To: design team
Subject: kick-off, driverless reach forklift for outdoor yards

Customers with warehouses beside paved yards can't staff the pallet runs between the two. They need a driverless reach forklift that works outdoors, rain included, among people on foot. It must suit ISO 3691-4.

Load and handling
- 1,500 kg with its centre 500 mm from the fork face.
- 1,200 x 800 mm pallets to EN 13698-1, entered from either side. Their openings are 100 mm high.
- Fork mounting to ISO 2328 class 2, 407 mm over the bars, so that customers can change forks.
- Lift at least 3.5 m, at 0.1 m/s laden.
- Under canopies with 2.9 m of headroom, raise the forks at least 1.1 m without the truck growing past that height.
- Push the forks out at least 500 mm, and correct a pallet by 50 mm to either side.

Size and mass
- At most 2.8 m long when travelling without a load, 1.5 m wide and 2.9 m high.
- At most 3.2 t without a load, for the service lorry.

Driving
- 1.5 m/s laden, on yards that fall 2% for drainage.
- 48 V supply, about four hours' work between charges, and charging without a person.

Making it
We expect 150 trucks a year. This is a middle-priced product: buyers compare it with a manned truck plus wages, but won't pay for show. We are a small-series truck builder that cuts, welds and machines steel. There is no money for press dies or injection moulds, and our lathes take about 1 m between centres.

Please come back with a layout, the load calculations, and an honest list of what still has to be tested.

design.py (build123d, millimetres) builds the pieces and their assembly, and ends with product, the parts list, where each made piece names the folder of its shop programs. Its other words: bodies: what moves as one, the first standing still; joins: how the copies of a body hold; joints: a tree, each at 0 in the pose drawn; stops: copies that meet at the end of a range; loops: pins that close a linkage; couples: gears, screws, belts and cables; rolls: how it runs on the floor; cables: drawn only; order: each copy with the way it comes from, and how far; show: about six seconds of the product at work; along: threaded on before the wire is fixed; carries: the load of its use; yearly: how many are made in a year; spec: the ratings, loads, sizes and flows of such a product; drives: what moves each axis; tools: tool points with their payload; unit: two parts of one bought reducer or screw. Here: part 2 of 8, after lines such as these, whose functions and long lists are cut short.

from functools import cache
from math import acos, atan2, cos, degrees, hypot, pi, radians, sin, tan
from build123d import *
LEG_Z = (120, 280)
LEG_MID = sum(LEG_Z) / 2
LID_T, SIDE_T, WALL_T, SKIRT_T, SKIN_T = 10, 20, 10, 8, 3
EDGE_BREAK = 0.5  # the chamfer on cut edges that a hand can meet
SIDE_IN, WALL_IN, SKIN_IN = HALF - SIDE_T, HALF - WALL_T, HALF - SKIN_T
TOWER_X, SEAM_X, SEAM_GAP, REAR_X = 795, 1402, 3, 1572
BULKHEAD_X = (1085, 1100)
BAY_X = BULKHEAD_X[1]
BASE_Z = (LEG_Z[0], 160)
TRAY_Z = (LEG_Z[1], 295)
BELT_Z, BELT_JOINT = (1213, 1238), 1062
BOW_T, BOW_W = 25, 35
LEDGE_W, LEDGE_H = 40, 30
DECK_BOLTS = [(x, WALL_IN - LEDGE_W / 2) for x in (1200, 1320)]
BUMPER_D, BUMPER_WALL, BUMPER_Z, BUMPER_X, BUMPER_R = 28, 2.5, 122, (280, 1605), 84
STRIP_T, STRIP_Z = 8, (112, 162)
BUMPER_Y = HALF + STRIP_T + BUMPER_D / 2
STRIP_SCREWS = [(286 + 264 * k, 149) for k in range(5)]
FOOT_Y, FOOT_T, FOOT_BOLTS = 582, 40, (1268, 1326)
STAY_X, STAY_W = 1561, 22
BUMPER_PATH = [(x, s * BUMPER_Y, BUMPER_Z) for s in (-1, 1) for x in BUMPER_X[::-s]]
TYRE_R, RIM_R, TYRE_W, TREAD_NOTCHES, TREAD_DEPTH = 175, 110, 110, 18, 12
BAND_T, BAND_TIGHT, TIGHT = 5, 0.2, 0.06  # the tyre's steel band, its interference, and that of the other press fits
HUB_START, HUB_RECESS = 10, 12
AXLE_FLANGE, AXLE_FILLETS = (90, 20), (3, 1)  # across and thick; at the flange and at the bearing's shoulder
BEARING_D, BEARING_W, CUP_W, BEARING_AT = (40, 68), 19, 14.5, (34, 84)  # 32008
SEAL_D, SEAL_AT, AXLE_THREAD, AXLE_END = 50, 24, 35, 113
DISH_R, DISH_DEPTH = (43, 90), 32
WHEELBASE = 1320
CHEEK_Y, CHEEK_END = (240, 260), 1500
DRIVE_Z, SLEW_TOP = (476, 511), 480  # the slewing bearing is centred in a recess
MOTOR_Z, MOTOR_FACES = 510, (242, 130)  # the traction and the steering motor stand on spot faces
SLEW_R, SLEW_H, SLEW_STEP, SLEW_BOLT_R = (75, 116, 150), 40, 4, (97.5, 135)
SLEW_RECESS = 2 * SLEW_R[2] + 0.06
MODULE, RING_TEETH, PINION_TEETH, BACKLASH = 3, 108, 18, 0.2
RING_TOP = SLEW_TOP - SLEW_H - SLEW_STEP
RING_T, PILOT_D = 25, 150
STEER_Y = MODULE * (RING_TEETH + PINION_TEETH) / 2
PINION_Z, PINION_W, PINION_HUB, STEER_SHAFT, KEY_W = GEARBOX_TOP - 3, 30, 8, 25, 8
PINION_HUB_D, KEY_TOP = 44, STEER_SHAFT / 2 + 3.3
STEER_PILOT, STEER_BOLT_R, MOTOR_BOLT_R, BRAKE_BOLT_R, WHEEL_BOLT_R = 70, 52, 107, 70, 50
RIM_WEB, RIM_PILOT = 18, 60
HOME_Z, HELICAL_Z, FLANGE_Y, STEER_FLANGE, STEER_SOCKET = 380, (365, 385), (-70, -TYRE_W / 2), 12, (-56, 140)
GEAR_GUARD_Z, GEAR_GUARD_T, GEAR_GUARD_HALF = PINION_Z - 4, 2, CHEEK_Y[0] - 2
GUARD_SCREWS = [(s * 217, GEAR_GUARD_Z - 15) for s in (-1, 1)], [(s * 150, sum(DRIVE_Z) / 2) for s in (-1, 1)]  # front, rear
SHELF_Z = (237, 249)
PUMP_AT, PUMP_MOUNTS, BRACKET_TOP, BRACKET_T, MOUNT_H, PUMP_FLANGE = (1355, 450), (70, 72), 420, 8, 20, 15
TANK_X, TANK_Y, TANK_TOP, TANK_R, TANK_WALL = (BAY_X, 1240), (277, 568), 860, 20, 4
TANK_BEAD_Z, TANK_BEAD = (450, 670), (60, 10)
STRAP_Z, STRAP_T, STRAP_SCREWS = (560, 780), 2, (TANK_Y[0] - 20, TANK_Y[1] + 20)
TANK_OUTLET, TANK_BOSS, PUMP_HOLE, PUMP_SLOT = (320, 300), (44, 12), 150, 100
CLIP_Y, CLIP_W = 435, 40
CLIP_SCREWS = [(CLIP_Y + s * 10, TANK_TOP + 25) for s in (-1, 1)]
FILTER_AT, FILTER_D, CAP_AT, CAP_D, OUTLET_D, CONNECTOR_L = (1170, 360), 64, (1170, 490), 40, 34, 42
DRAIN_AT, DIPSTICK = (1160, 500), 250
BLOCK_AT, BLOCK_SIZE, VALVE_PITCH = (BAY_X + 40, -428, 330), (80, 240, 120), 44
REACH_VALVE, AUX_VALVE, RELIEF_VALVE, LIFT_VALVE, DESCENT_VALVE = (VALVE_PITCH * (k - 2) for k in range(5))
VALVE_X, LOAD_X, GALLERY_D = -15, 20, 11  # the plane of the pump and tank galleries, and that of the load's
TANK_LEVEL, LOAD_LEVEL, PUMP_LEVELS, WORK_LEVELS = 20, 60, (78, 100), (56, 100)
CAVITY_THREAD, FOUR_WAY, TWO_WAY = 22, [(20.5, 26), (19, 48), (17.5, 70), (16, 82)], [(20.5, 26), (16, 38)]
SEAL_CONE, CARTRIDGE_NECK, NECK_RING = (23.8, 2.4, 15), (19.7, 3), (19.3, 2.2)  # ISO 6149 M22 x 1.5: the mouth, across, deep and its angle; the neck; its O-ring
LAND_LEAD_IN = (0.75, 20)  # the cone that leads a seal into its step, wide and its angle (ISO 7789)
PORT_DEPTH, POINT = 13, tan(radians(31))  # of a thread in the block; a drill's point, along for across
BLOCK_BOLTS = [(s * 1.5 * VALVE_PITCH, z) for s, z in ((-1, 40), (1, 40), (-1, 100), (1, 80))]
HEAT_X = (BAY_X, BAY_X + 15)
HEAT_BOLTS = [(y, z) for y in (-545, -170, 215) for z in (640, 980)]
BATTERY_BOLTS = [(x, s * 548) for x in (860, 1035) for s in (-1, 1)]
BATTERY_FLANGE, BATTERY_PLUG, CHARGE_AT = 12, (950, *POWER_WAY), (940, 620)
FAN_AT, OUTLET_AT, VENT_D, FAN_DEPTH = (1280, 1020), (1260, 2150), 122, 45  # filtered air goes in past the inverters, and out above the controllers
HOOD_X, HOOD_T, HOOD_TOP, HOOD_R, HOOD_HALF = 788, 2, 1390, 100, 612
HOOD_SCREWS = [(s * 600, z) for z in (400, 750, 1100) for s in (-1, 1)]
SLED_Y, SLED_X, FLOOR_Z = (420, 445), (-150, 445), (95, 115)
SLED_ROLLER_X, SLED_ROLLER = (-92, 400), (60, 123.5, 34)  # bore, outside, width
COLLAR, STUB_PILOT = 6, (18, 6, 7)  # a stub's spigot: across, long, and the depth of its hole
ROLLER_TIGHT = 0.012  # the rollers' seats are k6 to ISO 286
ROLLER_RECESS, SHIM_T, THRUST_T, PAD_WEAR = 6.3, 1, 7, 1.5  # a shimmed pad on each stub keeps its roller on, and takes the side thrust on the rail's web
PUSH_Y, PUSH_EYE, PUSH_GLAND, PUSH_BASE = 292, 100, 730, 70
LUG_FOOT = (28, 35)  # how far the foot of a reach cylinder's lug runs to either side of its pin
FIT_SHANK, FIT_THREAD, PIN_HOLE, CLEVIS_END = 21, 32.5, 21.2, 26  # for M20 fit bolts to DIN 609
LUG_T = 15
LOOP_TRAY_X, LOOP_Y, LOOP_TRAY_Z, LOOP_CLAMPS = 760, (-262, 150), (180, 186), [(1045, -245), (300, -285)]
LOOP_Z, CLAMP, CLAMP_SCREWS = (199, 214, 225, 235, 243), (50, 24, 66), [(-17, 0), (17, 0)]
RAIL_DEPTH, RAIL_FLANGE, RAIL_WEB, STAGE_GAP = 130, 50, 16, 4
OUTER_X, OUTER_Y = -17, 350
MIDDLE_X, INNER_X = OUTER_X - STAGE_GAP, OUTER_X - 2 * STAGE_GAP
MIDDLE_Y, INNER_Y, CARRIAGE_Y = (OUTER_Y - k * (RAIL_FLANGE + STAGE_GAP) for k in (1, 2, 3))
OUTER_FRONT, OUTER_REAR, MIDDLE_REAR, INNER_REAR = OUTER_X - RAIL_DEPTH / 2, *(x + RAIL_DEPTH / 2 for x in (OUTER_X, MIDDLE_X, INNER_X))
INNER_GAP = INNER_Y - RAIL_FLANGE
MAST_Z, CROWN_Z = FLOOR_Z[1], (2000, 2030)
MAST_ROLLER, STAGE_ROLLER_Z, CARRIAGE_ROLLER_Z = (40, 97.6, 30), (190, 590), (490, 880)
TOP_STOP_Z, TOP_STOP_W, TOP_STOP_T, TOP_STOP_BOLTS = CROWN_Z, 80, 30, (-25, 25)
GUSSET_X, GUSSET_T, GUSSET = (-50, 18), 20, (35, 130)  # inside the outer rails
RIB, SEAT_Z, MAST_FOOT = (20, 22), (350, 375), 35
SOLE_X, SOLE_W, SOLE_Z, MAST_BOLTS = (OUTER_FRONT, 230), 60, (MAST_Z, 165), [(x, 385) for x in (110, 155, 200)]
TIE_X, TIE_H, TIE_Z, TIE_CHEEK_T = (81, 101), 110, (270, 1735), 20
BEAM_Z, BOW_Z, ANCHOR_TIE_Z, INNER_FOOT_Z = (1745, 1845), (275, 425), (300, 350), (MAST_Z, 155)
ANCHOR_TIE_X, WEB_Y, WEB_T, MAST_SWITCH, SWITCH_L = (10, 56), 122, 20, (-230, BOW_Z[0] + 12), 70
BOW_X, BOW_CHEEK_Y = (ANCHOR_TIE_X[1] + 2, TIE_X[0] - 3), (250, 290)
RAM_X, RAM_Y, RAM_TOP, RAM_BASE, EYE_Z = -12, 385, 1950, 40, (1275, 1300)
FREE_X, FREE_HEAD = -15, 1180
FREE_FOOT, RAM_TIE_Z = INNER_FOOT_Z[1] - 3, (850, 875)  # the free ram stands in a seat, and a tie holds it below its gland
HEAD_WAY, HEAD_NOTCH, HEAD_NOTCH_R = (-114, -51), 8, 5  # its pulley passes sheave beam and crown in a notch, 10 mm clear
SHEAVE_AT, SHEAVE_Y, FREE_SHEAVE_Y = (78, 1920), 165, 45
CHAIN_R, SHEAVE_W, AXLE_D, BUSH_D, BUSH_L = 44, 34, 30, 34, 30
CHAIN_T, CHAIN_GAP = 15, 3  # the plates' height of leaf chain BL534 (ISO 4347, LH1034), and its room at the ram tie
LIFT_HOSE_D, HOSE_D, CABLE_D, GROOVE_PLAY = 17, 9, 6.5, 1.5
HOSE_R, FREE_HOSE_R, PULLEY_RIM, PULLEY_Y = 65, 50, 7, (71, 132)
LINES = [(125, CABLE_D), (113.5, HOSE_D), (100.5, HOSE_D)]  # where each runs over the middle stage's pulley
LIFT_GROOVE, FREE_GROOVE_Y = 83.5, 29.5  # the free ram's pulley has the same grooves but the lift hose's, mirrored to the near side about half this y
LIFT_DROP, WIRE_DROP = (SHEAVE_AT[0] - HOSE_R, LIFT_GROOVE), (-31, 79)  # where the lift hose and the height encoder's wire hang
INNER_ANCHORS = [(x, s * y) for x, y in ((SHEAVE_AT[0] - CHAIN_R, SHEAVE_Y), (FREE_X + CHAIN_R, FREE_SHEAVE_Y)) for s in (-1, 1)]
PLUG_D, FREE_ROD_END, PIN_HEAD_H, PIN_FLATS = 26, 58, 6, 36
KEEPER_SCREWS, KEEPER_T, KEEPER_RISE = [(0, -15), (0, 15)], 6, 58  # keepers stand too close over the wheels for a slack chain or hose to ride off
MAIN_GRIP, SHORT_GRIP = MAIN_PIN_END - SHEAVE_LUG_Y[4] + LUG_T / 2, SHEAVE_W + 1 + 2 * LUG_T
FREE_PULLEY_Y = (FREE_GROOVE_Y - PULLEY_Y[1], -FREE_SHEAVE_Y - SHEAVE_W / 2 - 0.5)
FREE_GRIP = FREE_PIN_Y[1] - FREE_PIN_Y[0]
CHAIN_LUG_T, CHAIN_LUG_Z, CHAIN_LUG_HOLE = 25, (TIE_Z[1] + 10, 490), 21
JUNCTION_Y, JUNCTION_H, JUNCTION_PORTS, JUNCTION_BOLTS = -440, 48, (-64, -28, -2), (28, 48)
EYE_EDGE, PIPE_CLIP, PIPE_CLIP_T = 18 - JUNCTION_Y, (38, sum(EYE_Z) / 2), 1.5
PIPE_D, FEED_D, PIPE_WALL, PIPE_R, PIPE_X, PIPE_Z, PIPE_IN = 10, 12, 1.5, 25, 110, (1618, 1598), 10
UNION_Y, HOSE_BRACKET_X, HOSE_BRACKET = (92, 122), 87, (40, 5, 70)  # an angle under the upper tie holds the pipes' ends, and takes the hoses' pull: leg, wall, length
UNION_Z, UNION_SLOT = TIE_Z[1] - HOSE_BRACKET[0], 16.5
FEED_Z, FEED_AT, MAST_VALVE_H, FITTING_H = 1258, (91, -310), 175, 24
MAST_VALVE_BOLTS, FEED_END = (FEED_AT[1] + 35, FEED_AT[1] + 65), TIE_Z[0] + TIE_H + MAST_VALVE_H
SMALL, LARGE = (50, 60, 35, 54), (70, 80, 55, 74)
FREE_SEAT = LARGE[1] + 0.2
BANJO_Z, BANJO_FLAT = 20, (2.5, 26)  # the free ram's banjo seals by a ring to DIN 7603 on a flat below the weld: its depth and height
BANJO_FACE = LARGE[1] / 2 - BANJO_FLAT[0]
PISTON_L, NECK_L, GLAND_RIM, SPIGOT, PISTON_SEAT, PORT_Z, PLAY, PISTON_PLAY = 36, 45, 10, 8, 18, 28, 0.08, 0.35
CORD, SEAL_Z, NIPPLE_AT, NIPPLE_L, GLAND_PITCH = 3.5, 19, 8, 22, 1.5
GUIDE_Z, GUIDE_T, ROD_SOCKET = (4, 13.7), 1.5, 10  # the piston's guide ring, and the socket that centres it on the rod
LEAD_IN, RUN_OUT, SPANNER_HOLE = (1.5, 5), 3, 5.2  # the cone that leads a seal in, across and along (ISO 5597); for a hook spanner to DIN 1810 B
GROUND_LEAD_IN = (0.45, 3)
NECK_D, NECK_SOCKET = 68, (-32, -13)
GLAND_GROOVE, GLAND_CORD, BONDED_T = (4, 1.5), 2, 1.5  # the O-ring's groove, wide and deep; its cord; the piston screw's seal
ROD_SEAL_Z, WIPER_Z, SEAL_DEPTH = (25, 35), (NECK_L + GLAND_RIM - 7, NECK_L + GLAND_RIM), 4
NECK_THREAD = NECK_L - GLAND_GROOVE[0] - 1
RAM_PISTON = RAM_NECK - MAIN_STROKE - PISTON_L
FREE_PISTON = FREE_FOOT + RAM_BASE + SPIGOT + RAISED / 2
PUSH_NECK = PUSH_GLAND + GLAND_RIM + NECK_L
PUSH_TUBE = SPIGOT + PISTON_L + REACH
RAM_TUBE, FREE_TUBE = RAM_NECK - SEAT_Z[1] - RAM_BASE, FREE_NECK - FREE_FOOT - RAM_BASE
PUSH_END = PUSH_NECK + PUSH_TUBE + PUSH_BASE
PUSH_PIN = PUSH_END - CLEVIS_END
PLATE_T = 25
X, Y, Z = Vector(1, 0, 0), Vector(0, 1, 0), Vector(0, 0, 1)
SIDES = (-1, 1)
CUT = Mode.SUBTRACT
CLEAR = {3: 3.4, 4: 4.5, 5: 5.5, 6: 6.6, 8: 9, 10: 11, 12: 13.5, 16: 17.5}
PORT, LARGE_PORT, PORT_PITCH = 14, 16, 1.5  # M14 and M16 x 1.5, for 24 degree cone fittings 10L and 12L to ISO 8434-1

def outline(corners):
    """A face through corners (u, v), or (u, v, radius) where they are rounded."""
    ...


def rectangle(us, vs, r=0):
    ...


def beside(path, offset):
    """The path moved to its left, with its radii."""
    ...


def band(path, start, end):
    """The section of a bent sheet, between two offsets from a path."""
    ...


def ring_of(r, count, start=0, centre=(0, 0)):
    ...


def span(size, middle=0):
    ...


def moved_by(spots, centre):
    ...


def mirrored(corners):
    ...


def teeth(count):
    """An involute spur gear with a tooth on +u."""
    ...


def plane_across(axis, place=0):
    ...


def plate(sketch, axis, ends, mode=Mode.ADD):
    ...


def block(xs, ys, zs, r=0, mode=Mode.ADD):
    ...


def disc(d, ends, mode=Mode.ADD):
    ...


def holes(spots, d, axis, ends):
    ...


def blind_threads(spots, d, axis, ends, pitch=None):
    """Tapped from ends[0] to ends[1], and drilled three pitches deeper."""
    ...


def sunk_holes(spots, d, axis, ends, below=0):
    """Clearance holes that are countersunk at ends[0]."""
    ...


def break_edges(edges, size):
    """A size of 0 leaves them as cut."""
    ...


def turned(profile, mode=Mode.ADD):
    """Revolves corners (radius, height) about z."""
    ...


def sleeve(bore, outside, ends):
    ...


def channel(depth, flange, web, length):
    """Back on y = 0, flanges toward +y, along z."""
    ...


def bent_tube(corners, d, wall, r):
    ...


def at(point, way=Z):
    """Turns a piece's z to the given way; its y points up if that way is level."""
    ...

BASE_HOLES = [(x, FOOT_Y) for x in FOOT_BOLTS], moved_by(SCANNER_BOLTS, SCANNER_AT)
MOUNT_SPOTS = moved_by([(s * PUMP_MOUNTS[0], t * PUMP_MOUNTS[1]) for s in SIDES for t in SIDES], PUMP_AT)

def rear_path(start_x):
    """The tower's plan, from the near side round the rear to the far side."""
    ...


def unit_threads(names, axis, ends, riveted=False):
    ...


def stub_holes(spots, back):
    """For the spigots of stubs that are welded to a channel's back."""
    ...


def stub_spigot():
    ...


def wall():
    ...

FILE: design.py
def make_far_wall(edge_break=EDGE_BREAK):
    with BuildPart() as p:
        wall()
        break_edges(p.edges().group_by(Axis.Y)[-1], edge_break)
        unit_threads(["Charging plate", "Filter fan"], Y, (0, WALL_T))
        holes([FAN_AT], VENT_D, Y, (0, WALL_T))
        holes([CHARGE_AT], 40, Y, (0, WALL_T))
    return p.part


def make_ledge():
    with BuildPart() as p:
        block((BAY_X, SEAM_X), (0, LEDGE_W), (BELT_Z[0] - LEDGE_H, BELT_Z[0]))
        holes([(x, LEDGE_W / 2) for x, _ in DECK_BOLTS], 12, Z, (BELT_Z[0] - LEDGE_H, BELT_Z[0]))
    return p.part


def make_bow():
    """Stiffens the rear; the latches of door and hatch close behind it."""
    with BuildPart() as p:
        plate(band(rear_path(SEAM_X), SKIN_T, SKIN_T + BOW_W), Z, (0, BOW_T))
    return p.part


def make_battery_tray():
    with BuildPart() as p:
        block((HOOD_X + HOOD_T, BULKHEAD_X[0]), span(2 * SIDE_IN), TRAY_Z)
        holes(BATTERY_BOLTS, 12, Z, TRAY_Z)
        holes(moved_by(CLAMP_SCREWS, LOOP_CLAMPS[0]), CLEAR[12], Z, TRAY_Z)  # for the screws of the hose clamp below
    return p.part


def make_battery_ramp():
    """Leads the battery from the legs up on to the tray"""
    with BuildPart() as p:
        end = HOOD_X + HOOD_T
        plate(outline([(end - 70, TRAY_Z[0]), (end, TRAY_Z[0]), (end, TRAY_Z[1]), (end - 70, TRAY_Z[0] + 1.5)]), Y, (0, PLATE_T))
    return p.part


def make_hose_tray(edge_break=EDGE_BREAK):
    with BuildPart() as p:
        plate(outline([(BULKHEAD_X[0], LOOP_Y[0]), (BULKHEAD_X[0], LOOP_Y[1]), (LOOP_TRAY_X, LOOP_Y[1], 60), (LOOP_TRAY_X, LOOP_Y[0], 20)]), Z, LOOP_TRAY_Z)
        break_edges([e for e in p.edges().filter_by(Plane.XY) if e.center().X < BULKHEAD_X[0] - 1], edge_break)
        holes(moved_by(CLAMP_SCREWS, LOOP_CLAMPS[0]), 6, Z, LOOP_TRAY_Z)
    return p.part


def make_hood_post():
    with BuildPart() as p:
        xs = (HOOD_X + HOOD_T, HOOD_X + HOOD_T + 20)
        block(xs, span(2 * (WALL_IN - HOOD_SCREWS[1][0])), (TRAY_Z[1], BELT_Z[0]))
        holes([(0, z) for _, z in HOOD_SCREWS[::2]], 6, X, xs)
    return p.part


def make_drive_cheek():
    with BuildPart() as p:
        ys = (0, CHEEK_Y[1] - CHEEK_Y[0])
        plate(rectangle((BAY_X, CHEEK_END), (BASE_Z[1], DRIVE_Z[0])), Y, ys)
        holes([(PUSH_PIN, LEG_MID)], PIN_HOLE, Y, ys)
        holes([(WHEELBASE, HOME_Z)], 12, Y, ys)
    return p.part


def make_drive_plate():
    """Its seats and holes are machined in the welded chassis."""
    with BuildPart() as p:
        block((BAY_X, CHEEK_END), span(2 * CHEEK_Y[1]), DRIVE_Z)
        holes([(WHEELBASE, 0)], PILOT_D, Z, DRIVE_Z)
        holes([(WHEELBASE, 0)], SLEW_RECESS, Z, (DRIVE_Z[0], SLEW_TOP))
        holes([(WHEELBASE, STEER_Y)], STEER_PILOT, Z, DRIVE_Z)
        for y, d in zip((0, STEER_Y), MOTOR_FACES):
            holes([(WHEELBASE, y)], d, Z, (MOTOR_Z, DRIVE_Z[1]))
        holes(ring_of(SLEW_BOLT_R[1], 8, 22.5, (WHEELBASE, 0)), CLEAR[10], Z, DRIVE_Z)
        holes(ring_of(MOTOR_BOLT_R, 4, 45, (WHEELBASE, 0)) + ring_of(STEER_BOLT_R, 4, 45, (WHEELBASE, STEER_Y)), 10, Z, DRIVE_Z)
        blind_threads(GUARD_SCREWS[1], 6, X, (CHEEK_END, CHEEK_END - 14))
    return p.part


def make_gear_guard():
    """Shuts the steering gears off from below and behind."""
    with BuildPart() as p:
        z, t = GEAR_GUARD_Z, GEAR_GUARD_T
        plate(band([(BAY_X, z - 27), (BAY_X, z, 2 * t), (CHEEK_END, z, t), (CHEEK_END, DRIVE_Z[1] - 2)], 0, -t), Y, span(2 * GEAR_GUARD_HALF))
        holes([(WHEELBASE, 0)], 236, Z, (z - t, z))
        holes([(WHEELBASE, STEER_Y)], 18, Z, (z - t, z))  # round the head of the pinion's screw
        holes(GUARD_SCREWS[0], CLEAR[6], X, (BAY_X, BAY_X + t))
        holes(GUARD_SCREWS[1], CLEAR[6], X, (CHEEK_END, CHEEK_END + t))
        holes([(0, RING_TOP - RING_T / 2)], 9, X, (CHEEK_END, CHEEK_END + t))  # for the grease gun
    return p.part


def make_pump_shelf():
    with BuildPart() as p:
        block((BAY_X, PUMP_AT[0] + 92), (CHEEK_Y[1], SIDE_IN), SHELF_Z)
        holes(BASE_HOLES[0], 26, Z, SHELF_Z)  # for the driver
        holes([DRAIN_AT], TANK_BOSS[0] + 6, Z, SHELF_Z)
        block((PUSH_END - PUSH_BASE - 10, REAR_X), span(44, PUSH_Y), SHELF_Z, 10, CUT)
    return p.part


def make_pump_bracket():
    with BuildPart() as p:
        ys = span(224, PUMP_AT[1])
        plate(band([(ys[0], SHELF_Z[1]), (ys[0], BRACKET_TOP, 2.5 * BRACKET_T), (ys[1], BRACKET_TOP, 2.5 * BRACKET_T), (ys[1], SHELF_Z[1])], 0, -BRACKET_T), X, span(180, PUMP_AT[0]))
        holes([PUMP_AT], PUMP_HOLE, Z, (BRACKET_TOP - BRACKET_T, BRACKET_TOP))
        block((PUMP_AT[0], REAR_X), span(PUMP_SLOT, PUMP_AT[1]), (BRACKET_TOP - BRACKET_T, BRACKET_TOP), mode=CUT)  # the pump goes in with its elbows on
        holes(MOUNT_SPOTS, 8, Z, (BRACKET_TOP - BRACKET_T, BRACKET_TOP))
        plate(rectangle((PUMP_AT[0] + 10, REAR_X), (TANK_OUTLET[1] - 22, TANK_OUTLET[1] + 45), 12), Y, ys, CUT)  # for the suction hose
    return p.part


def push_lug(x, foot_z, thickness, front, rear):
    with BuildPart() as p:
        plate(outline([(x - front, foot_z), (x + rear, foot_z), (x + 26, LEG_MID + 26, 18), (x - 26, LEG_MID + 26, 18)]), Y, (0, thickness))
        holes([(x, LEG_MID)], PIN_HOLE, Y, (0, thickness))
    return p.part


def make_anchor_lug():
    return push_lug(PUSH_PIN, BASE_Z[1], LUG_T, *LUG_FOOT)


def make_bumper_rail():
    with BuildPart() as p:
        bent_tube(BUMPER_PATH, BUMPER_D, BUMPER_WALL, BUMPER_R)
    return p.part


def make_bumper_strip(edge_break=EDGE_BREAK):
    with BuildPart() as p:
        plate(rectangle((STRIP_SCREWS[0][0] - 14, STRIP_SCREWS[-1][0] + 22), STRIP_Z, 4), Y, (0, STRIP_T))
        break_edges(p.edges().filter_by(Plane.XZ), edge_break)
        holes(STRIP_SCREWS, CLEAR[8], Y, (0, STRIP_T))
    return p.part


def make_bumper_stay(edge_break=EDGE_BREAK):
    """Braces a corner of the rail, and bears up against the skirt."""
    with BuildPart() as p:
        zs, inside = (LEG_Z[0] - STRIP_T, LEG_Z[0]), BUMPER_D / 2
        plate(band([(STAY_X, BUMPER_Y), (STAY_X, 170, 60), (BUMPER_X[1] + 20, 106)], -STAY_W / 2, STAY_W / 2), Z, zs)
        break_edges(p.edges().filter_by(Plane.XY), edge_break)
        block((SEAM_X, BUMPER_X[1] - inside), (0, BUMPER_Y - inside), zs, BUMPER_R - inside, Mode.INTERSECT)
    return p.part


def make_tip_foot():
    """Meets the floor before the truck can tip over a rear corner."""
    with BuildPart() as p:
        plate(outline([(1243, LEG_Z[0]), (1243, 50, 12), (1262, 38, 12), (1351, 75, 4), (1351, LEG_Z[0])]), Y, span(FOOT_T))
        blind_threads([(x, 0) for x in FOOT_BOLTS], 12, Z, (LEG_Z[0], LEG_Z[0] - 24))
    return p.part


# Wheels and steering


def make_stub_axle():
    """Its flange is welded to the leg all round, with an 8 mm fillet."""
    with BuildPart() as p:
        journal, thread, shoulder = BEARING_D[0] / 2, AXLE_THREAD / 2, BEARING_AT[1] + BEARING_W - 1
        rim, thick, boss = AXLE_FLANGE[0] / 2, AXLE_FLANGE[1], SEAL_D / 2
        turned([*stub_spigot(), (rim, 0), (rim, thick - 1), (rim - 1, thick), (boss, thick, AXLE_FILLETS[0]), (boss, BEARING_AT[0] - 1), (boss - 1, BEARING_AT[0]),
                (journal, BEARING_AT[0], AXLE_FILLETS[1]), (journal, shoulder - 4), (journal - 1, shoulder - 3),
                (thread - 1.5, shoulder - 3), (thread - 1.5, shoulder + 1), (thread, shoulder + 1), (thread, AXLE_END - 1), (thread - 1, AXLE_END), (0, AXLE_END)])
    return p.part


def hub_dishes(stock=0):
    """The dish that is cast in each face, drawn on through the machining stock. The inner boss stands back from the axle's flange."""
    lean = 3 / DISH_DEPTH
    dish = lambda boss: [(DISH_R[0] + lean * (boss - stock), boss - stock), (DISH_R[0] + 3, DISH_DEPTH, 5), (DISH_R[1] - 3, DISH_DEPTH, 5), (DISH_R[1] + lean * stock, -stock)]
    return dish(HUB_RECESS), [(r, TYRE_W - h, *fillet_r) for r, h, *fillet_r in dish(0)[::-1]]


def make_wheel_hub():
    with BuildPart() as p:
        inside, outside = hub_dishes()
        seat, first, second = (BEARING_D[1] - TIGHT) / 2, BEARING_AT[0] + BEARING_W - HUB_START, BEARING_AT[1] - HUB_START
        turned([(seat + 1, HUB_RECESS), *inside, (RIM_R - 1, 0), (RIM_R, 1), (RIM_R, TYRE_W - 1), (RIM_R - 1, TYRE_W), *outside, (seat + 1, TYRE_W),
                (seat, TYRE_W - 1), (seat, second), (seat - 4, second), (seat - 4, first), (seat, first), (seat, HUB_RECESS + 1)])
    return p.part


def make_hub_cap():
    with BuildPart() as p:
        r = BEARING_D[1] / 2
        turned([(0, -6), (r - 1, -6), (r, -5), (r, 0), (r + 2, 0), (r + 2, 3), (r - 2, 6), (17, 6), (17, 9), (16, 10), (0, 10)])
    return p.part


def make_drive_rim():
    with BuildPart() as p:
        turned([(RIM_PILOT / 2, 0), (RIM_R - 1, 0), (RIM_R, 1), (RIM_R, TYRE_W - 1), (RIM_R - 1, TYRE_W), (RIM_R - 12, TYRE_W), (RIM_R - 16, RIM_WEB, 8), (RIM_PILOT / 2, RIM_WEB)])
        holes(ring_of(WHEEL_BOLT_R, 6), CLEAR[12], Z, (0, RIM_WEB))
    return p.part


def make_ring_gear():
    with BuildPart() as p:
        plate(teeth(RING_TEETH), Z, (0, RING_T))
        disc(PILOT_D, (0, RING_T), CUT)
        holes(ring_of(SLEW_BOLT_R[0], 8), CLEAR[10], Z, (0, RING_T))
    return p.part


def make_steering_pinion():
    with BuildPart() as p:
        top = PINION_W + PINION_HUB
        plate(teeth(PINION_TEETH), Z, (0, PINION_W))
        disc(PINION_HUB_D, (PINION_W, top))
        disc(STEER_SHAFT, (0, top), CUT)
        block((0, KEY_TOP), span(KEY_W), (0, top), mode=CUT)  # DIN 6885
    return p.part


# Hydraulic power


def tank_body(inset=0):
    """Two beads stiffen each of its wide walls."""
    (front, rear), (width, depth), r = TANK_X, TANK_BEAD, TANK_R + 4
    wall = lambda x, inward: [(x, SHELF_Z[1], r), *((x + inward * depth * (k == 0), z + k * width / 2, r) for z in TANK_BEAD_Z for k in (-1, 0, 1)), (x, TANK_TOP, r)]
    sole = (sum(TANK_X) / 2, SHELF_Z[1])
    with BuildPart() as p:
        plate(outline(beside([sole, *wall(rear, -1), *wall(front, 1)[::-1], sole], inset)[1:-1]), Y, (TANK_Y[0] + inset, TANK_Y[1] - inset))
        fillet(p.faces().filter_by(Axis.Y).edges(), TANK_R - inset)
    return p.part


def make_oil_tank():
    with BuildPart() as p:
        add(tank_body())
        add(tank_body(TANK_WALL), mode=CUT)
        top = (TANK_TOP - TANK_WALL, TANK_TOP)
        holes([FILTER_AT], FILTER_D, Z, top)
        holes([CAP_AT], CAP_D, Z, top)
        holes([DRAIN_AT], OUTLET_D, Z, (SHELF_Z[1], SHELF_Z[1] + TANK_WALL))
        holes([TANK_OUTLET], OUTLET_D, X, (TANK_X[1] - TANK_WALL, TANK_X[1]))
    return p.part


def make_tank_strap():
    with BuildPart() as p:
        near, far = TANK_Y
        path = [(BAY_X, near - 32), (BAY_X, near, 5), (TANK_X[1], near, TANK_R), (TANK_X[1], far, TANK_R), (BAY_X, far, 5), (BAY_X, far + 32)]
        plate(band(path, 0, -STRAP_T), Z, span(30))
        holes([(y, 0) for y in STRAP_SCREWS], CLEAR[6], X, (BAY_X, BAY_X + STRAP_T))
    return p.part


def make_tank_clip():
    with BuildPart() as p:
        plate(band([(BAY_X, TANK_TOP + 38), (BAY_X, TANK_TOP, 2 * STRAP_T), (BAY_X + 45, TANK_TOP)], 0, STRAP_T), Y, span(CLIP_W, CLIP_Y))
        holes(CLIP_SCREWS, CLEAR[6], X, (BAY_X, BAY_X + STRAP_T))
    return p.part


def on_block(way, u, v):
    """A place on the face of the valve block that looks this way."""
    middle = Vector(0, 0, BLOCK_SIZE[2] / 2)
    axis = next(axis for axis in (X, Y, Z) if abs(axis.dot(way)))
    return at(plane_across(axis, middle.dot(axis) + way.dot(Vector(BLOCK_SIZE)) / 2).from_local_coords((u, v)), way)


def tapped_port(port, d, depth):
    return port, [(port - PORT_PITCH, PORT_DEPTH + 3), (d, depth)]


def cavity(steps, depth):
    return CAVITY_THREAD, [*steps, (GALLERY_D + 1, depth)]


# The valve block's bores: place, thread, steps. The pump's gallery feeds the reach and carriage valves, the main relief and the lift valve.
# Behind the lift valve stand its own relief and then the load check; the load's gallery leaves to the mast, or through the descent valve to the tank.
BLOCK_DEPTH, BLOCK_HALF, BLOCK_H = BLOCK_SIZE[0] / 2 - VALVE_X, BLOCK_SIZE[1] / 2, BLOCK_SIZE[2]
BLOCK_BORES = {
    "spool": [(on_block(Z, VALVE_X, y), *cavity(FOUR_WAY, BLOCK_H - TANK_LEVEL)) for y in (REACH_VALVE, AUX_VALVE)],
    "relief": [(on_block(-Z, VALVE_X, RELIEF_VALVE), *cavity(TWO_WAY, PUMP_LEVELS[1] + 6)), (on_block(-Z, VALVE_X, LIFT_VALVE), *cavity(TWO_WAY, LOAD_LEVEL + 8))],
    "lift": [(on_block(Z, VALVE_X, LIFT_VALVE), *cavity(TWO_WAY, BLOCK_H - LOAD_LEVEL))],
    "check": [(on_block(X, LIFT_VALVE, LOAD_LEVEL), CAVITY_THREAD, [*TWO_WAY, (GALLERY_D, BLOCK_DEPTH)])],
    "descent": [(on_block(X, DESCENT_VALVE, LOAD_LEVEL), CAVITY_THREAD, [*TWO_WAY, (GALLERY_D, BLOCK_DEPTH)])],
    "sensor": [(on_block(Z, LOAD_X, DESCENT_VALVE), *tapped_port(PORT, 6, BLOCK_H - LOAD_LEVEL))],
    "work": [(on_block(X, y, z), *tapped_port(PORT, 9, BLOCK_DEPTH)) for y in (REACH_VALVE, AUX_VALVE) for z in WORK_LEVELS],
    "main": [
        *[(on_block(X, RELIEF_VALVE, z), *tapped_port(LARGE_PORT, 10, BLOCK_DEPTH)) for z in (PUMP_LEVELS[0], TANK_LEVEL)],
        (on_block(-Z, LOAD_X, DESCENT_VALVE), *tapped_port(LARGE_PORT, 10, LOAD_LEVEL)),
    ],
    "plug": [
        *[(on_block(-Y, VALVE_X, z), *tapped_port(PORT, GALLERY_D, BLOCK_HALF)) for z in (TANK_LEVEL, PUMP_LEVELS[0])],
        *[(on_block(Y, VALVE_X, z), *tapped_port(PORT, GALLERY_D, BLOCK_HALF)) for z in (TANK_LEVEL, PUMP_LEVELS[1])],
        (on_block(Y, LOAD_X, LOAD_LEVEL), *tapped_port(PORT, GALLERY_D, BLOCK_HALF - LIFT_VALVE)),
        (on_block(-Z, VALVE_X, DESCENT_VALVE), *tapped_port(PORT, GALLERY_D + 1, LOAD_LEVEL + 6)),
    ],
}


def seal_cone():
    """Corners (radius, height) of a cavity's mouth, down to its thread."""
    across, deep, angle = SEAL_CONE
    r = across / 2 - deep * tan(radians(angle))
    return [(across / 2, 0), (r, -deep), (CAVITY_THREAD / 2, CAVITY_THREAD / 2 - r - deep)]


def bore_step(d, depth, following, sealed):
    """Corners from one step of a bore to the next: the drill's point, and a lead-in where a seal enters."""
    wide = LAND_LEAD_IN[0] * sealed
    point = (d - following) / 2 - wide
    z = -depth - POINT * point
    return [(d / 2, -depth)] * (point > 0) + [(following / 2 + wide, z)] + [(following / 2, z - wide / tan(radians(LAND_LEAD_IN[1])))] * sealed


def make_valve_block():
    with BuildPart() as p:
        block(span(BLOCK_SIZE[0]), span(BLOCK_SIZE[1]), (0, BLOCK_H))
        for place, thread_d, steps in sum(BLOCK_BORES.values(), []):
            is_cavity = thread_d == CAVITY_THREAD
            corners = [(0, 0), *(seal_cone() if is_cavity else [(thread_d / 2, 0)]), (thread_d / 2, -PORT_DEPTH), (steps[0][0] / 2, -PORT_DEPTH)]
            for step, following in zip(steps, [*steps[1:], (0, 0)]):
                corners += bore_step(*step, following[0], is_cavity and following in steps[1:-1])
            revolve(place * (Plane.XZ * outline(corners)), place.z_axis, mode=CUT)
        holes(BLOCK_BOLTS, CLEAR[8], X, span(BLOCK_SIZE[0]))
    return p.part


def make_heat_plate():
    with BuildPart() as p:
        plate(rectangle((HEAT_BOLTS[0][0] - 25, HEAT_BOLTS[-1][0] + 25), (HEAT_BOLTS[0][1] - 25, HEAT_BOLTS[-1][1] + 25), 8), X, HEAT_X)
        holes(HEAT_BOLTS, CLEAR[8], X, HEAT_X)
        unit_threads(["Traction inverter", "Pump inverter", "Steering inverter"], X, HEAT_X)
    return p.part


# Cylinders. The lift rams and the reach cylinder share gland, piston and seals.


def cylinder_base(size, height, port, face, port_z):
    """Its port leaves toward +x, and ends at x = face."""
    bore, outside = size[0] / 2 - 0.1, size[1] / 2
    turned([(0, 0), (outside - 1, 0), (outside, 1), (outside, height - 3), (outside - 3, height), (bore, height), (bore, height + SPIGOT - 1), (bore - 1, height + SPIGOT), (0, height + SPIGOT)])
    holes([(0, port_z)], port - PORT_PITCH, X, (face - 24, face))
    holes([(0, port_z)], port, X, (face - 14, face))
    holes([(face - 18, 0)], port - 7, Z, (port_z, height + SPIGOT))


def make_lift_base():
    with BuildPart() as p:
        cylinder_base(SMALL, RAM_BASE, PORT, SMALL[1] / 2, PORT_Z)
        blind_threads([(0, 0)], 10, Z, (0, 14))
    return p.part


def make_free_base(flat=True):
    with BuildPart() as p:
        cylinder_base(LARGE, RAM_BASE, LARGE_PORT, BANJO_FACE, BANJO_Z)
        blind_threads([(0, 0)], 10, Z, (0, 17))
        if flat:
            block((BANJO_FACE, LARGE[1] / 2), span(LARGE[1]), span(BANJO_FLAT[1], BANJO_Z), mode=CUT)
    return p.part


def make_reach_base():
    with BuildPart() as p:
        cylinder_base(SMALL, PUSH_BASE, PORT, SMALL[1] / 2, PUSH_BASE - RAM_BASE + PORT_Z)
        holes([(0, CLEVIS_END)], PIN_HOLE, Y, span(SMALL[1]))
    return p.part


def gland_seat(size, z, threaded=True):
    """Corners from the mouth, where the gland's O-ring seals, down the thread and the lead-in to the bore."""
    mouth, core = size[3] / 2 - GLAND_GROOVE[1] + 0.85 * GLAND_CORD, size[3] / 2 - 0.541 * GLAND_PITCH
    thread = [(size[3] / 2, z + NECK_THREAD), (size[3] / 2, z), (core, z)] if threaded else [(core, z + NECK_THREAD)]
    return [(mouth + 0.5, z + NECK_L), (mouth, z + NECK_L - 1), (mouth, z + NECK_THREAD), *thread, (core, z - RUN_OUT), (size[0] / 2, z - RUN_OUT - LEAD_IN[1])]


def barrel(size, length, port):
    """Honed tube, threaded for the gland. The port opens the rod's side: to the air on a ram, to the oil on the reach cylinder."""
    with BuildPart() as p:
        turned([(size[0] / 2, 0), (size[1] / 2, 0), (size[1] / 2, length + NECK_L), *gland_seat(size, length)])
        holes([(0, length - NIPPLE_AT)], port, X, (0, size[1]))
    return p.part


def make_lift_barrel():
    """Too long for the lathe, so its thread and lead-in are in a neck"""
    with BuildPart() as p:
        sleeve(*SMALL[:2], (0, RAM_TUBE + NECK_SOCKET[1]))
    return p.part


def neck(threaded):
    """Its socket centres it on the barrel, and keeps the weld away from the thread."""
    r, socket, (end, floor) = NECK_D / 2, (SMALL[1] + PLAY) / 2, NECK_SOCKET
    turned([(socket + 1, end), (r, end), (r, NECK_L - 3), (r - 3, NECK_L), *gland_seat(SMALL, 0, threaded), (SMALL[0] / 2, floor), (socket, floor), (socket, end + 1)])


def make_small_neck():
    with BuildPart() as p:
        neck(threaded=True)
        holes([(0, -NIPPLE_AT)], 5, X, (0, NECK_D))
    return p.part


def make_free_barrel():
    return barrel(LARGE, FREE_TUBE, 5)


def make_reach_barrel():
    return barrel(SMALL, PUSH_TUBE, 7)


def gland(size):
    """The rod seal lies in a closed groove, and the wiper in the recess above it. It is tightened by its rim, with thread locker."""
    with BuildPart() as p:
        outside, rod, thread, top = size[1] / 2, size[2] / 2, size[3] / 2, NECK_L + GLAND_RIM
        groove, floor, bore, seat = NECK_L - GLAND_GROOVE[0], thread - GLAND_GROOVE[1], rod + PLAY / 2, rod + SEAL_DEPTH
        turned([(rod + 1, 0), (thread - 1.5, 0), (thread, 1.5), (thread, groove), (floor, groove), (floor, NECK_L), (outside, NECK_L), (outside, top - 1), (outside - 1, top),
                (seat, top), (seat, WIPER_Z[0]), (bore, WIPER_Z[0]), (bore, ROD_SEAL_Z[1]), (seat, ROD_SEAL_Z[1]), (seat, ROD_SEAL_Z[0]), (bore, ROD_SEAL_Z[0]), (bore, 1)])
        for s in SIDES:
            holes([(0, NECK_L + GLAND_RIM / 2)], SPANNER_HOLE, X, (s * outside, s * (outside - 6)))
    return p.part


def make_small_gland():
    return gland(SMALL)


def make_large_gland():
    return gland(LARGE)


def piston(size):
    """A socket centres it on the rod. Its face is relieved, so that the oil gets under it when it rests on the base."""
    with BuildPart() as p:
        r, socket, floor = (size[0] - PISTON_PLAY) / 2, (size[2] + 0.04) / 2, PISTON_L - ROD_SOCKET
        grooves = [corner for (low, high), depth in ((GUIDE_Z, GUIDE_T + PLAY / 2), (span(4.8, SEAL_Z), 0.85 * CORD)) for corner in ((r, low), (size[0] / 2 - depth, low), (size[0] / 2 - depth, high), (r, high))]
        turned([(13, 1), (r - 5, 1), (r - 5, 0), (r - 1, 0), (r, 1), *grooves, (r, PISTON_L - 1), (r - 1, PISTON_L), (socket + 0.5, PISTON_L), (socket, PISTON_L - 0.5), (socket, floor),
                (CLEAR[16] / 2, floor), (CLEAR[16] / 2, PISTON_SEAT), (13, PISTON_SEAT)])
    return p.part


def make_small_piston():
    return piston(SMALL)


def make_large_piston():
    return piston(LARGE)

def rod(size, length, lead_in=LEAD_IN):
    """Hard-chromed bar. Its lower end leads the gland's seals on, and then takes the piston."""
    r = size[2] / 2
    turned([(0, -ROD_SOCKET), (r - lead_in[0], -ROD_SOCKET), (r, lead_in[1] - ROD_SOCKET), (r, length), (0, length)])
    blind_threads([(0, 0)], 16, Z, (-ROD_SOCKET, 29 - ROD_SOCKET))


def make_lift_rod():
    """Too long for the lathe, so its lead-in is a slight ground one, and a fitting cone takes the seals over it"""
    with BuildPart() as p:
        length = CROWN_Z[0] - RAM_PISTON - PISTON_L
        rod(SMALL, length, GROUND_LEAD_IN)
        blind_threads([(0, 0)], 16, Z, (length, length - 24))
        holes([(0, length - 40)], 7, X, span(SMALL[2]))  # for a bar that holds it against the crown's screw
    return p.part


def make_free_rod():
    with BuildPart() as p:
        eye = FREE_HEAD - FREE_PISTON - PISTON_L
        rod(LARGE, eye + FREE_ROD_END)
        holes([(0, eye)], AXLE_D, Y, span(LARGE[2]))
        holes([(0, eye)], 10, X, (0, LARGE[2] / 2))
        blind_threads(KEEPER_SCREWS, 6, Z, (eye + FREE_ROD_END, eye + FREE_ROD_END - 14))
    return p.part


def make_reach_rod():
    with BuildPart() as p:
        eye = PUSH_NECK - PUSH_EYE
        rod(SMALL, eye + CLEVIS_END)
        holes([(0, eye)], PIN_HOLE, Y, span(SMALL[2]))
    return p.part


# Reach carriage


def make_sled_side(edge_break=EDGE_BREAK):
    with BuildPart() as p:
        ys = (0, SLED_Y[1] - SLED_Y[0])
        plate(outline([(SLED_X[0], FLOOR_Z[0], 20), (SLED_X[1], FLOOR_Z[0]), (SLED_X[1], 255, 20), (170, 255, 60), (70, 295, 40), (SLED_X[0], 295, 40)]), Y, ys)
        break_edges(p.edges().filter_by(Plane.XZ), edge_break)
        holes([(x, LEG_MID) for x in SLED_ROLLER_X], STUB_PILOT[0], Y, ys)
    return p.part


def make_sled_floor(edge_break=EDGE_BREAK):
    with BuildPart() as p:
        block((INNER_X - RAIL_DEPTH / 2, SLED_X[1]), span(2 * SLED_Y[0]), FLOOR_Z)
        holes([(FREE_X, 0)], 40, Z, FLOOR_Z)
        under, _, top = p.edges().group_by(Axis.Z)
        break_edges(under + top.filter_by(Axis.Y), edge_break)
        holes(MAST_BOLTS + mirrored(MAST_BOLTS), 16, Z, FLOOR_Z)
    return p.part


def make_sled_beam():
    with BuildPart() as p:
        block(span(PLATE_T, SLED_ROLLER_X[1]), span(2 * SLED_Y[0]), (FLOOR_Z[1], 160))
    return p.part


def make_clamp_post():
    with BuildPart() as p:
        top = LOOP_TRAY_Z[1]
        block(span(CLAMP[0]), span(PLATE_T), (FLOOR_Z[1], top))
        blind_threads(CLAMP_SCREWS, 6, Z, (top, top - 14))
    return p.part


def make_push_lug():
    """Its steep edge faces the reach cylinder's gland."""
    return push_lug(PUSH_EYE, FLOOR_Z[1], LUG_T, *LUG_FOOT[::-1])


def roller_stub(roller, grinding=0):
    """Its seat is ground."""
    with BuildPart() as p:
        r, rim, top = (roller[0] + ROLLER_TIGHT) / 2 + grinding, roller[0] / 2 + 6, COLLAR + roller[2] - ROLLER_RECESS - 0.1
        turned([*stub_spigot(), (rim - 2, 0), (rim, 2), (rim, COLLAR), (r, COLLAR), (r, top - 1 - grinding), (r - 1 - grinding, top), (0, top)])
        blind_threads([(0, 0)], 6, Z, (top, top - 16))
    return p.part


def make_sled_stub():
    return roller_stub(SLED_ROLLER)


def make_mast_stub():
    return roller_stub(MAST_ROLLER)


def pad_blank(roller):
    r = roller[0] / 2 + 8
    turned([(0, 0), (r, 0), (r, THRUST_T - 1), (r - 1, THRUST_T), (0, THRUST_T)])


def thrust_pad(roller):
    """Its screw lies below the face that wears."""
    with BuildPart() as p:
        pad_blank(roller)
        sunk_holes([(0, 0)], 6, Z, (THRUST_T, 0), below=PAD_WEAR)
    return p.part


def make_sled_pad():
    return thrust_pad(SLED_ROLLER)


def make_mast_pad():
    return thrust_pad(MAST_ROLLER)




def make_outer_rail():
    with BuildPart() as p:
        channel(RAIL_DEPTH, RAIL_FLANGE, RAIL_WEB, CROWN_Z[0] - 3 - MAST_Z)
    return p.part


def stage_rail(side, edge_break):
    """Its stubs stand behind its middle, in line with the rail that they run in."""
    with BuildPart() as p:
        channel(RAIL_DEPTH, RAIL_FLANGE, RAIL_WEB, CROWN_Z[1] - MAST_Z)
        break_edges(p.edges().filter_by(Plane.XY), edge_break)
        stub_holes([(-side * STAGE_GAP, z - MAST_Z) for z in STAGE_ROLLER_Z], 0)
        holes([(u, sum(TOP_STOP_Z) / 2 - MAST_Z) for u in TOP_STOP_BOLTS], CLEAR[10], Y, (0, RAIL_WEB))
    return p.part


def make_stage_rail(edge_break=EDGE_BREAK):
    return stage_rail(-1, edge_break)


def make_far_stage_rail(edge_break=EDGE_BREAK):
    return stage_rail(1, edge_break)


def make_top_stop():
    """Meets the carriage's upper roller 11 mm above the free lift's stroke"""
    with BuildPart() as p:
        ys = (RAIL_WEB, RAIL_WEB + TOP_STOP_T)
        block(span(TOP_STOP_W), ys, TOP_STOP_Z)
        holes([(u, sum(TOP_STOP_Z) / 2) for u in TOP_STOP_BOLTS], 10, Y, ys)
    return p.part


def make_crown_gusset():
    with BuildPart() as p:
        wide, high = GUSSET
        plate(outline([(0, 0), (0, -high), (6, -high), (wide, -high / 4, 40), (wide, 0)]), X, span(GUSSET_T))
    return p.part


def make_rail_rib():
    with BuildPart() as p:
        block(span(RIB[0]), (0, RIB[1]), (SEAT_Z[1], CROWN_Z[0] - 3))
    return p.part


def make_mast_foot():
    with BuildPart() as p:
        block(span(MAST_FOOT), (0, SOLE_W), (SOLE_Z[1], SEAT_Z[0]))
    return p.part


def make_mast_sole():
    """It and the reach carriage's floor are drilled from one jig after welding."""
    with BuildPart() as p:
        block(SOLE_X, (OUTER_Y, OUTER_Y + SOLE_W), SOLE_Z)
        holes(MAST_BOLTS, CLEAR[16], Z, SOLE_Z)
        holes([(RAM_X, RAM_Y)], CLEAR[16], Z, SOLE_Z)  # for the driver of the ram's screw
    return p.part


def make_ram_seat():
    with BuildPart() as p:
        block((OUTER_FRONT, OUTER_REAR), (0, SLED_Y[0] - OUTER_Y), SEAT_Z)
        holes([(RAM_X, RAM_Y - OUTER_Y)], CLEAR[10], Z, SEAT_Z)
    return p.part


def make_ram_eye():
    with BuildPart() as p:
        front, rear, rib = OUTER_FRONT + RIB[0] + 6, OUTER_REAR - RIB[0], OUTER_Y + RIB[1] + 2
        plate(outline([(front, OUTER_Y), (rear, OUTER_Y), (rear, rib), (62, rib + 20, 6), (62, EYE_EDGE, 6), (14, EYE_EDGE, 6), (14, RAM_Y + 41), (front, RAM_Y + 41, 36)]), Z, EYE_Z)
        holes([(RAM_X, RAM_Y)], SMALL[1] + 1, Z, EYE_Z)
        holes([(x, -JUNCTION_Y) for x in JUNCTION_BOLTS], 8, Z, EYE_Z)
        blind_threads([PIPE_CLIP], 6, Y, (EYE_EDGE, EYE_EDGE - 13))
    return p.part


def make_upper_tie():
    with BuildPart() as p:
        block(TIE_X, span(2 * (OUTER_Y - TIE_CHEEK_T)), (0, TIE_H))
    return p.part


def make_lower_tie():
    with BuildPart() as p:
        add(make_upper_tie())
        blind_threads([(FEED_AT[0], y) for y in MAST_VALVE_BOLTS], 8, Z, (TIE_H, TIE_H - 18))
        holes([(MAST_SWITCH[0], MAST_SWITCH[1] - TIE_Z[0])], 12, X, TIE_X)
    return p.part


def make_upper_cheek():
    with BuildPart() as p:
        plate(outline([(OUTER_REAR, TIE_Z[1]), (127, TIE_Z[1], 4), (127, 1978, 4), (OUTER_REAR, 1978)]), Y, (0, TIE_CHEEK_T))
        holes([SHEAVE_AT], PLUG_D, Y, (0, TIE_CHEEK_T))
    return p.part


def make_lower_cheek():
    with BuildPart() as p:
        block((OUTER_REAR, TIE_X[1]), (0, TIE_CHEEK_T), (TIE_Z[0], TIE_Z[0] + TIE_H))
    return p.part


def make_chain_lug():
    """Welded on by its edge x = 0."""
    with BuildPart() as p:
        plate(outline([(0, -20), (CHAIN_LUG_HOLE + 16, -14, 10), (CHAIN_LUG_HOLE + 16, 14, 10), (0, 20)]), Z, (0, CHAIN_LUG_T))
        holes([(CHAIN_LUG_HOLE, 0)], CLEAR[16], Z, (0, CHAIN_LUG_T))
    return p.part


def make_mast_crown(edge_break=EDGE_BREAK):
    with BuildPart() as p:
        half = [(MIDDLE_REAR, MIDDLE_Y), (GUSSET_X[0] - GUSSET_T, MIDDLE_Y), (GUSSET_X[0] - GUSSET_T, OUTER_Y, 40), (-55, RAM_Y + 35, 30), (35, RAM_Y + 35, 40), (95, OUTER_Y, 40)]
        plate(outline(half + mirrored(half)[::-1]), Z, CROWN_Z)
        block(span(2 * HEAD_NOTCH, MIDDLE_REAR), HEAD_WAY, CROWN_Z, HEAD_NOTCH_R, CUT)
        under, _, top = p.edges().group_by(Axis.Z)
        break_edges(top + [e for e in under if e.center().X > MIDDLE_REAR + HEAD_NOTCH + 1 or abs(e.center().Y) > MIDDLE_Y + 1], edge_break)
        sunk_holes([(RAM_X, s * RAM_Y) for s in SIDES], 16, Z, CROWN_Z[::-1])
    return p.part


def make_sheave_beam():
    with BuildPart() as p:
        block((MIDDLE_REAR, MIDDLE_REAR + PLATE_T), span(2 * MIDDLE_Y - 16), BEAM_Z)
        block(span(2 * HEAD_NOTCH, MIDDLE_REAR), HEAD_WAY, BEAM_Z, HEAD_NOTCH_R, CUT)
    return p.part


def make_sheave_lug():
    """Joins the sheave beam to the crown."""
    with BuildPart() as p:
        x, z = SHEAVE_AT
        foot = MIDDLE_REAR + PLATE_T
        plate(outline([(MIDDLE_REAR, BEAM_Z[1]), (foot, BEAM_Z[1]), (x + 28, z - 25, 40), (x + 28, z + 40, 60), (x + 17, CROWN_Z[0]), (MIDDLE_REAR, CROWN_Z[0])]), Y, span(LUG_T))
        holes([SHEAVE_AT], AXLE_D + 0.5, Y, span(LUG_T))
        holes([(x, z + KEEPER_RISE)], 8, Y, span(LUG_T))
    return p.part


def make_middle_bow():
    """Ties the middle stage's rails between their rollers, against the side thrust of the pads."""
    with BuildPart() as p:
        block(BOW_X, span(2 * BOW_CHEEK_Y[1] - 12), BOW_Z)
    return p.part


def make_bow_cheek():
    """Sets the bow back, so that the anchor tie passes it."""
    with BuildPart() as p:
        block((MIDDLE_REAR, BOW_X[0]), BOW_CHEEK_Y, BOW_Z)
    return p.part


def make_inner_foot(edge_break=EDGE_BREAK):
    """Carries the free lift ram, and is welded to both flanges of each rail."""
    with BuildPart() as p:
        block(span(RAIL_DEPTH, INNER_X), span(2 * INNER_GAP), INNER_FOOT_Z)
        break_edges(p.edges().filter_by(Axis.Y), edge_break)
        holes([WIRE_DROP], 17.5, Z, INNER_FOOT_Z)
        holes([(FREE_X, 0)], CLEAR[10], Z, INNER_FOOT_Z)
        holes([(FREE_X, 0)], FREE_SEAT, Z, (FREE_FOOT, INNER_FOOT_Z[1]))
    return p.part


def make_anchor_tie():
    """Takes all four chains, close to its webs and rails. The lift hose lies in an open notch."""
    with BuildPart() as p:
        plate(rectangle(ANCHOR_TIE_X, span(2 * INNER_GAP)), Z, ANCHOR_TIE_Z)
        holes([(FREE_X, 0)], LARGE[1] + 2, Z, ANCHOR_TIE_Z)
        block((ANCHOR_TIE_X[0] - 20, LIFT_DROP[0] + 12), span(24, LIFT_DROP[1]), ANCHOR_TIE_Z, 12, CUT)
        holes(INNER_ANCHORS, CLEAR[16], Z, ANCHOR_TIE_Z)
    return p.part


def make_ram_tie():
    """Its eye goes two thirds round the free ram. It winds between the chains and hoses behind it and the carriage in front."""
    with BuildPart() as p:
        main_edge, free_edge = (x - CHAIN_T / 2 - CHAIN_GAP for x, _ in INNER_ANCHORS[::2])
        eye = [(38, 20, 4), (free_edge, 33, 4), (free_edge, 58, 4)]
        rail = [(main_edge, 182, 4), (32, 186), (INNER_REAR, 186), (INNER_REAR, INNER_GAP), (18, INNER_GAP), (10, 186, 4)]
        front = [(10, 159, 6), (-10, 150, 6), (-10, 80, 10), (-38, 55, 10)]
        far, near = [*eye, (2, 67, 6), (2, 136, 6), (main_edge, 144, 4), *rail, *front], [*eye, (main_edge, 63, 4), *rail, *front]
        plate(outline(far + mirrored(near)[::-1]), Z, RAM_TIE_Z)
        holes([(FREE_X, 0)], LARGE[1] + 1, Z, RAM_TIE_Z)
    return p.part


def make_anchor_web():
    """Leads the chains' pull from the anchor tie down to the foot that the free ram stands on."""
    with BuildPart() as p:
        block((ANCHOR_TIE_X[0], INNER_REAR), span(WEB_T), (INNER_FOOT_Z[1], ANCHOR_TIE_Z[0]))
    return p.part


def make_inner_tie():
    with BuildPart() as p:
        block((INNER_REAR - 15, INNER_REAR), span(2 * INNER_GAP), (CROWN_Z[1] - 45, CROWN_Z[1]))
    return p.part


def make_chain_sheave():
    with BuildPart() as p:
        tread, rim, bore = CHAIN_R - CHAIN_T / 2, CHAIN_R + 4, BUSH_D / 2
        half = [(bore, SHEAVE_W / 2 - 0.5), (bore + 0.5, SHEAVE_W / 2), (rim - 1, SHEAVE_W / 2), (rim, SHEAVE_W / 2 - 1), (rim, 13), (tread, 13)]
        turned(half + mirrored(half)[::-1])
    return p.part


def pulley(r, ends, lines):
    sleeve(AXLE_D + 0.2, 2 * (r + PULLEY_RIM), ends)
    for y, d in lines:
        revolve(Plane.XZ * rectangle((r - d / 2, r + 2 * PULLEY_RIM), span(d + GROOVE_PLAY, y)), Axis.Z, mode=CUT)


def make_hose_pulley():
    with BuildPart() as p:
        pulley(HOSE_R, PULLEY_Y, [*LINES, (LIFT_GROOVE, LIFT_HOSE_D)])
    return p.part


def make_free_pulley():
    with BuildPart() as p:
        pulley(FREE_HOSE_R, FREE_PULLEY_Y, [(FREE_GROOVE_Y - y, d) for y, d in LINES])
    return p.part


def make_chain_keeper():
    with BuildPart() as p:
        block(span(30), (FREE_PULLEY_Y[0], FREE_SHEAVE_Y + SHEAVE_W / 2), (0, KEEPER_T), 4)
        holes(KEEPER_SCREWS, CLEAR[6], Z, (0, KEEPER_T))
    return p.part


def pin_blank(grip):
    r, end = (AXLE_D - 0.05) / 2, -grip - 28
    turned([(0, PIN_HEAD_H), (20, PIN_HEAD_H), (21, PIN_HEAD_H - 1), (21, 0), (r, 0), (r, 1 - grip), (r - 1, -grip), (10, -grip), (10, end + 2), (8, end), (0, end)])


def sheave_pin(grip):
    """Its head bears on z = 0 and has flats for a spanner; an M20 nut bears on its shoulder."""
    with BuildPart() as p:
        pin_blank(grip)
        for s in SIDES:
            block(span(50), (s * PIN_FLATS / 2, s * 25)[::s], (0, PIN_HEAD_H), mode=CUT)
    return p.part


def make_main_pin():
    return sheave_pin(MAIN_GRIP)


def make_short_pin():
    return sheave_pin(SHORT_GRIP)


def make_free_pin():
    return sheave_pin(FREE_GRIP)


def make_junction_block():
    with BuildPart() as p:
        zs = (0, JUNCTION_H)
        block((OUTER_FRONT, 68), span(36), zs)
        for x, port in zip(JUNCTION_PORTS, (LARGE_PORT, PORT, PORT)):
            holes([(x, 0)], port - PORT_PITCH, Z, zs)
            holes([(x, 0)], port, Z, (0, 14))
            holes([(x, 0)], port, Z, (JUNCTION_H - 14, JUNCTION_H))
        holes([(x, 0) for x in JUNCTION_BOLTS], CLEAR[8], Z, zs)
    return p.part


def aux_path(k):
    x, y, z = JUNCTION_PORTS[1 + k], UNION_Y[k], PIPE_Z[k]
    start = EYE_Z[1] + JUNCTION_H + FITTING_H - PIPE_IN
    return [(x, JUNCTION_Y, start), (x, JUNCTION_Y, z), (PIPE_X, JUNCTION_Y, z), (PIPE_X, y, z), (PIPE_X, y, UNION_Z - FITTING_H + PIPE_IN)]


def pipe(corners, d=PIPE_D):
    with BuildPart() as p:
        bent_tube(corners, d, PIPE_WALL, PIPE_R)
    return p.part


def make_upper_pipe():
    return pipe(aux_path(0))


def make_lower_pipe():
    return pipe(aux_path(1))
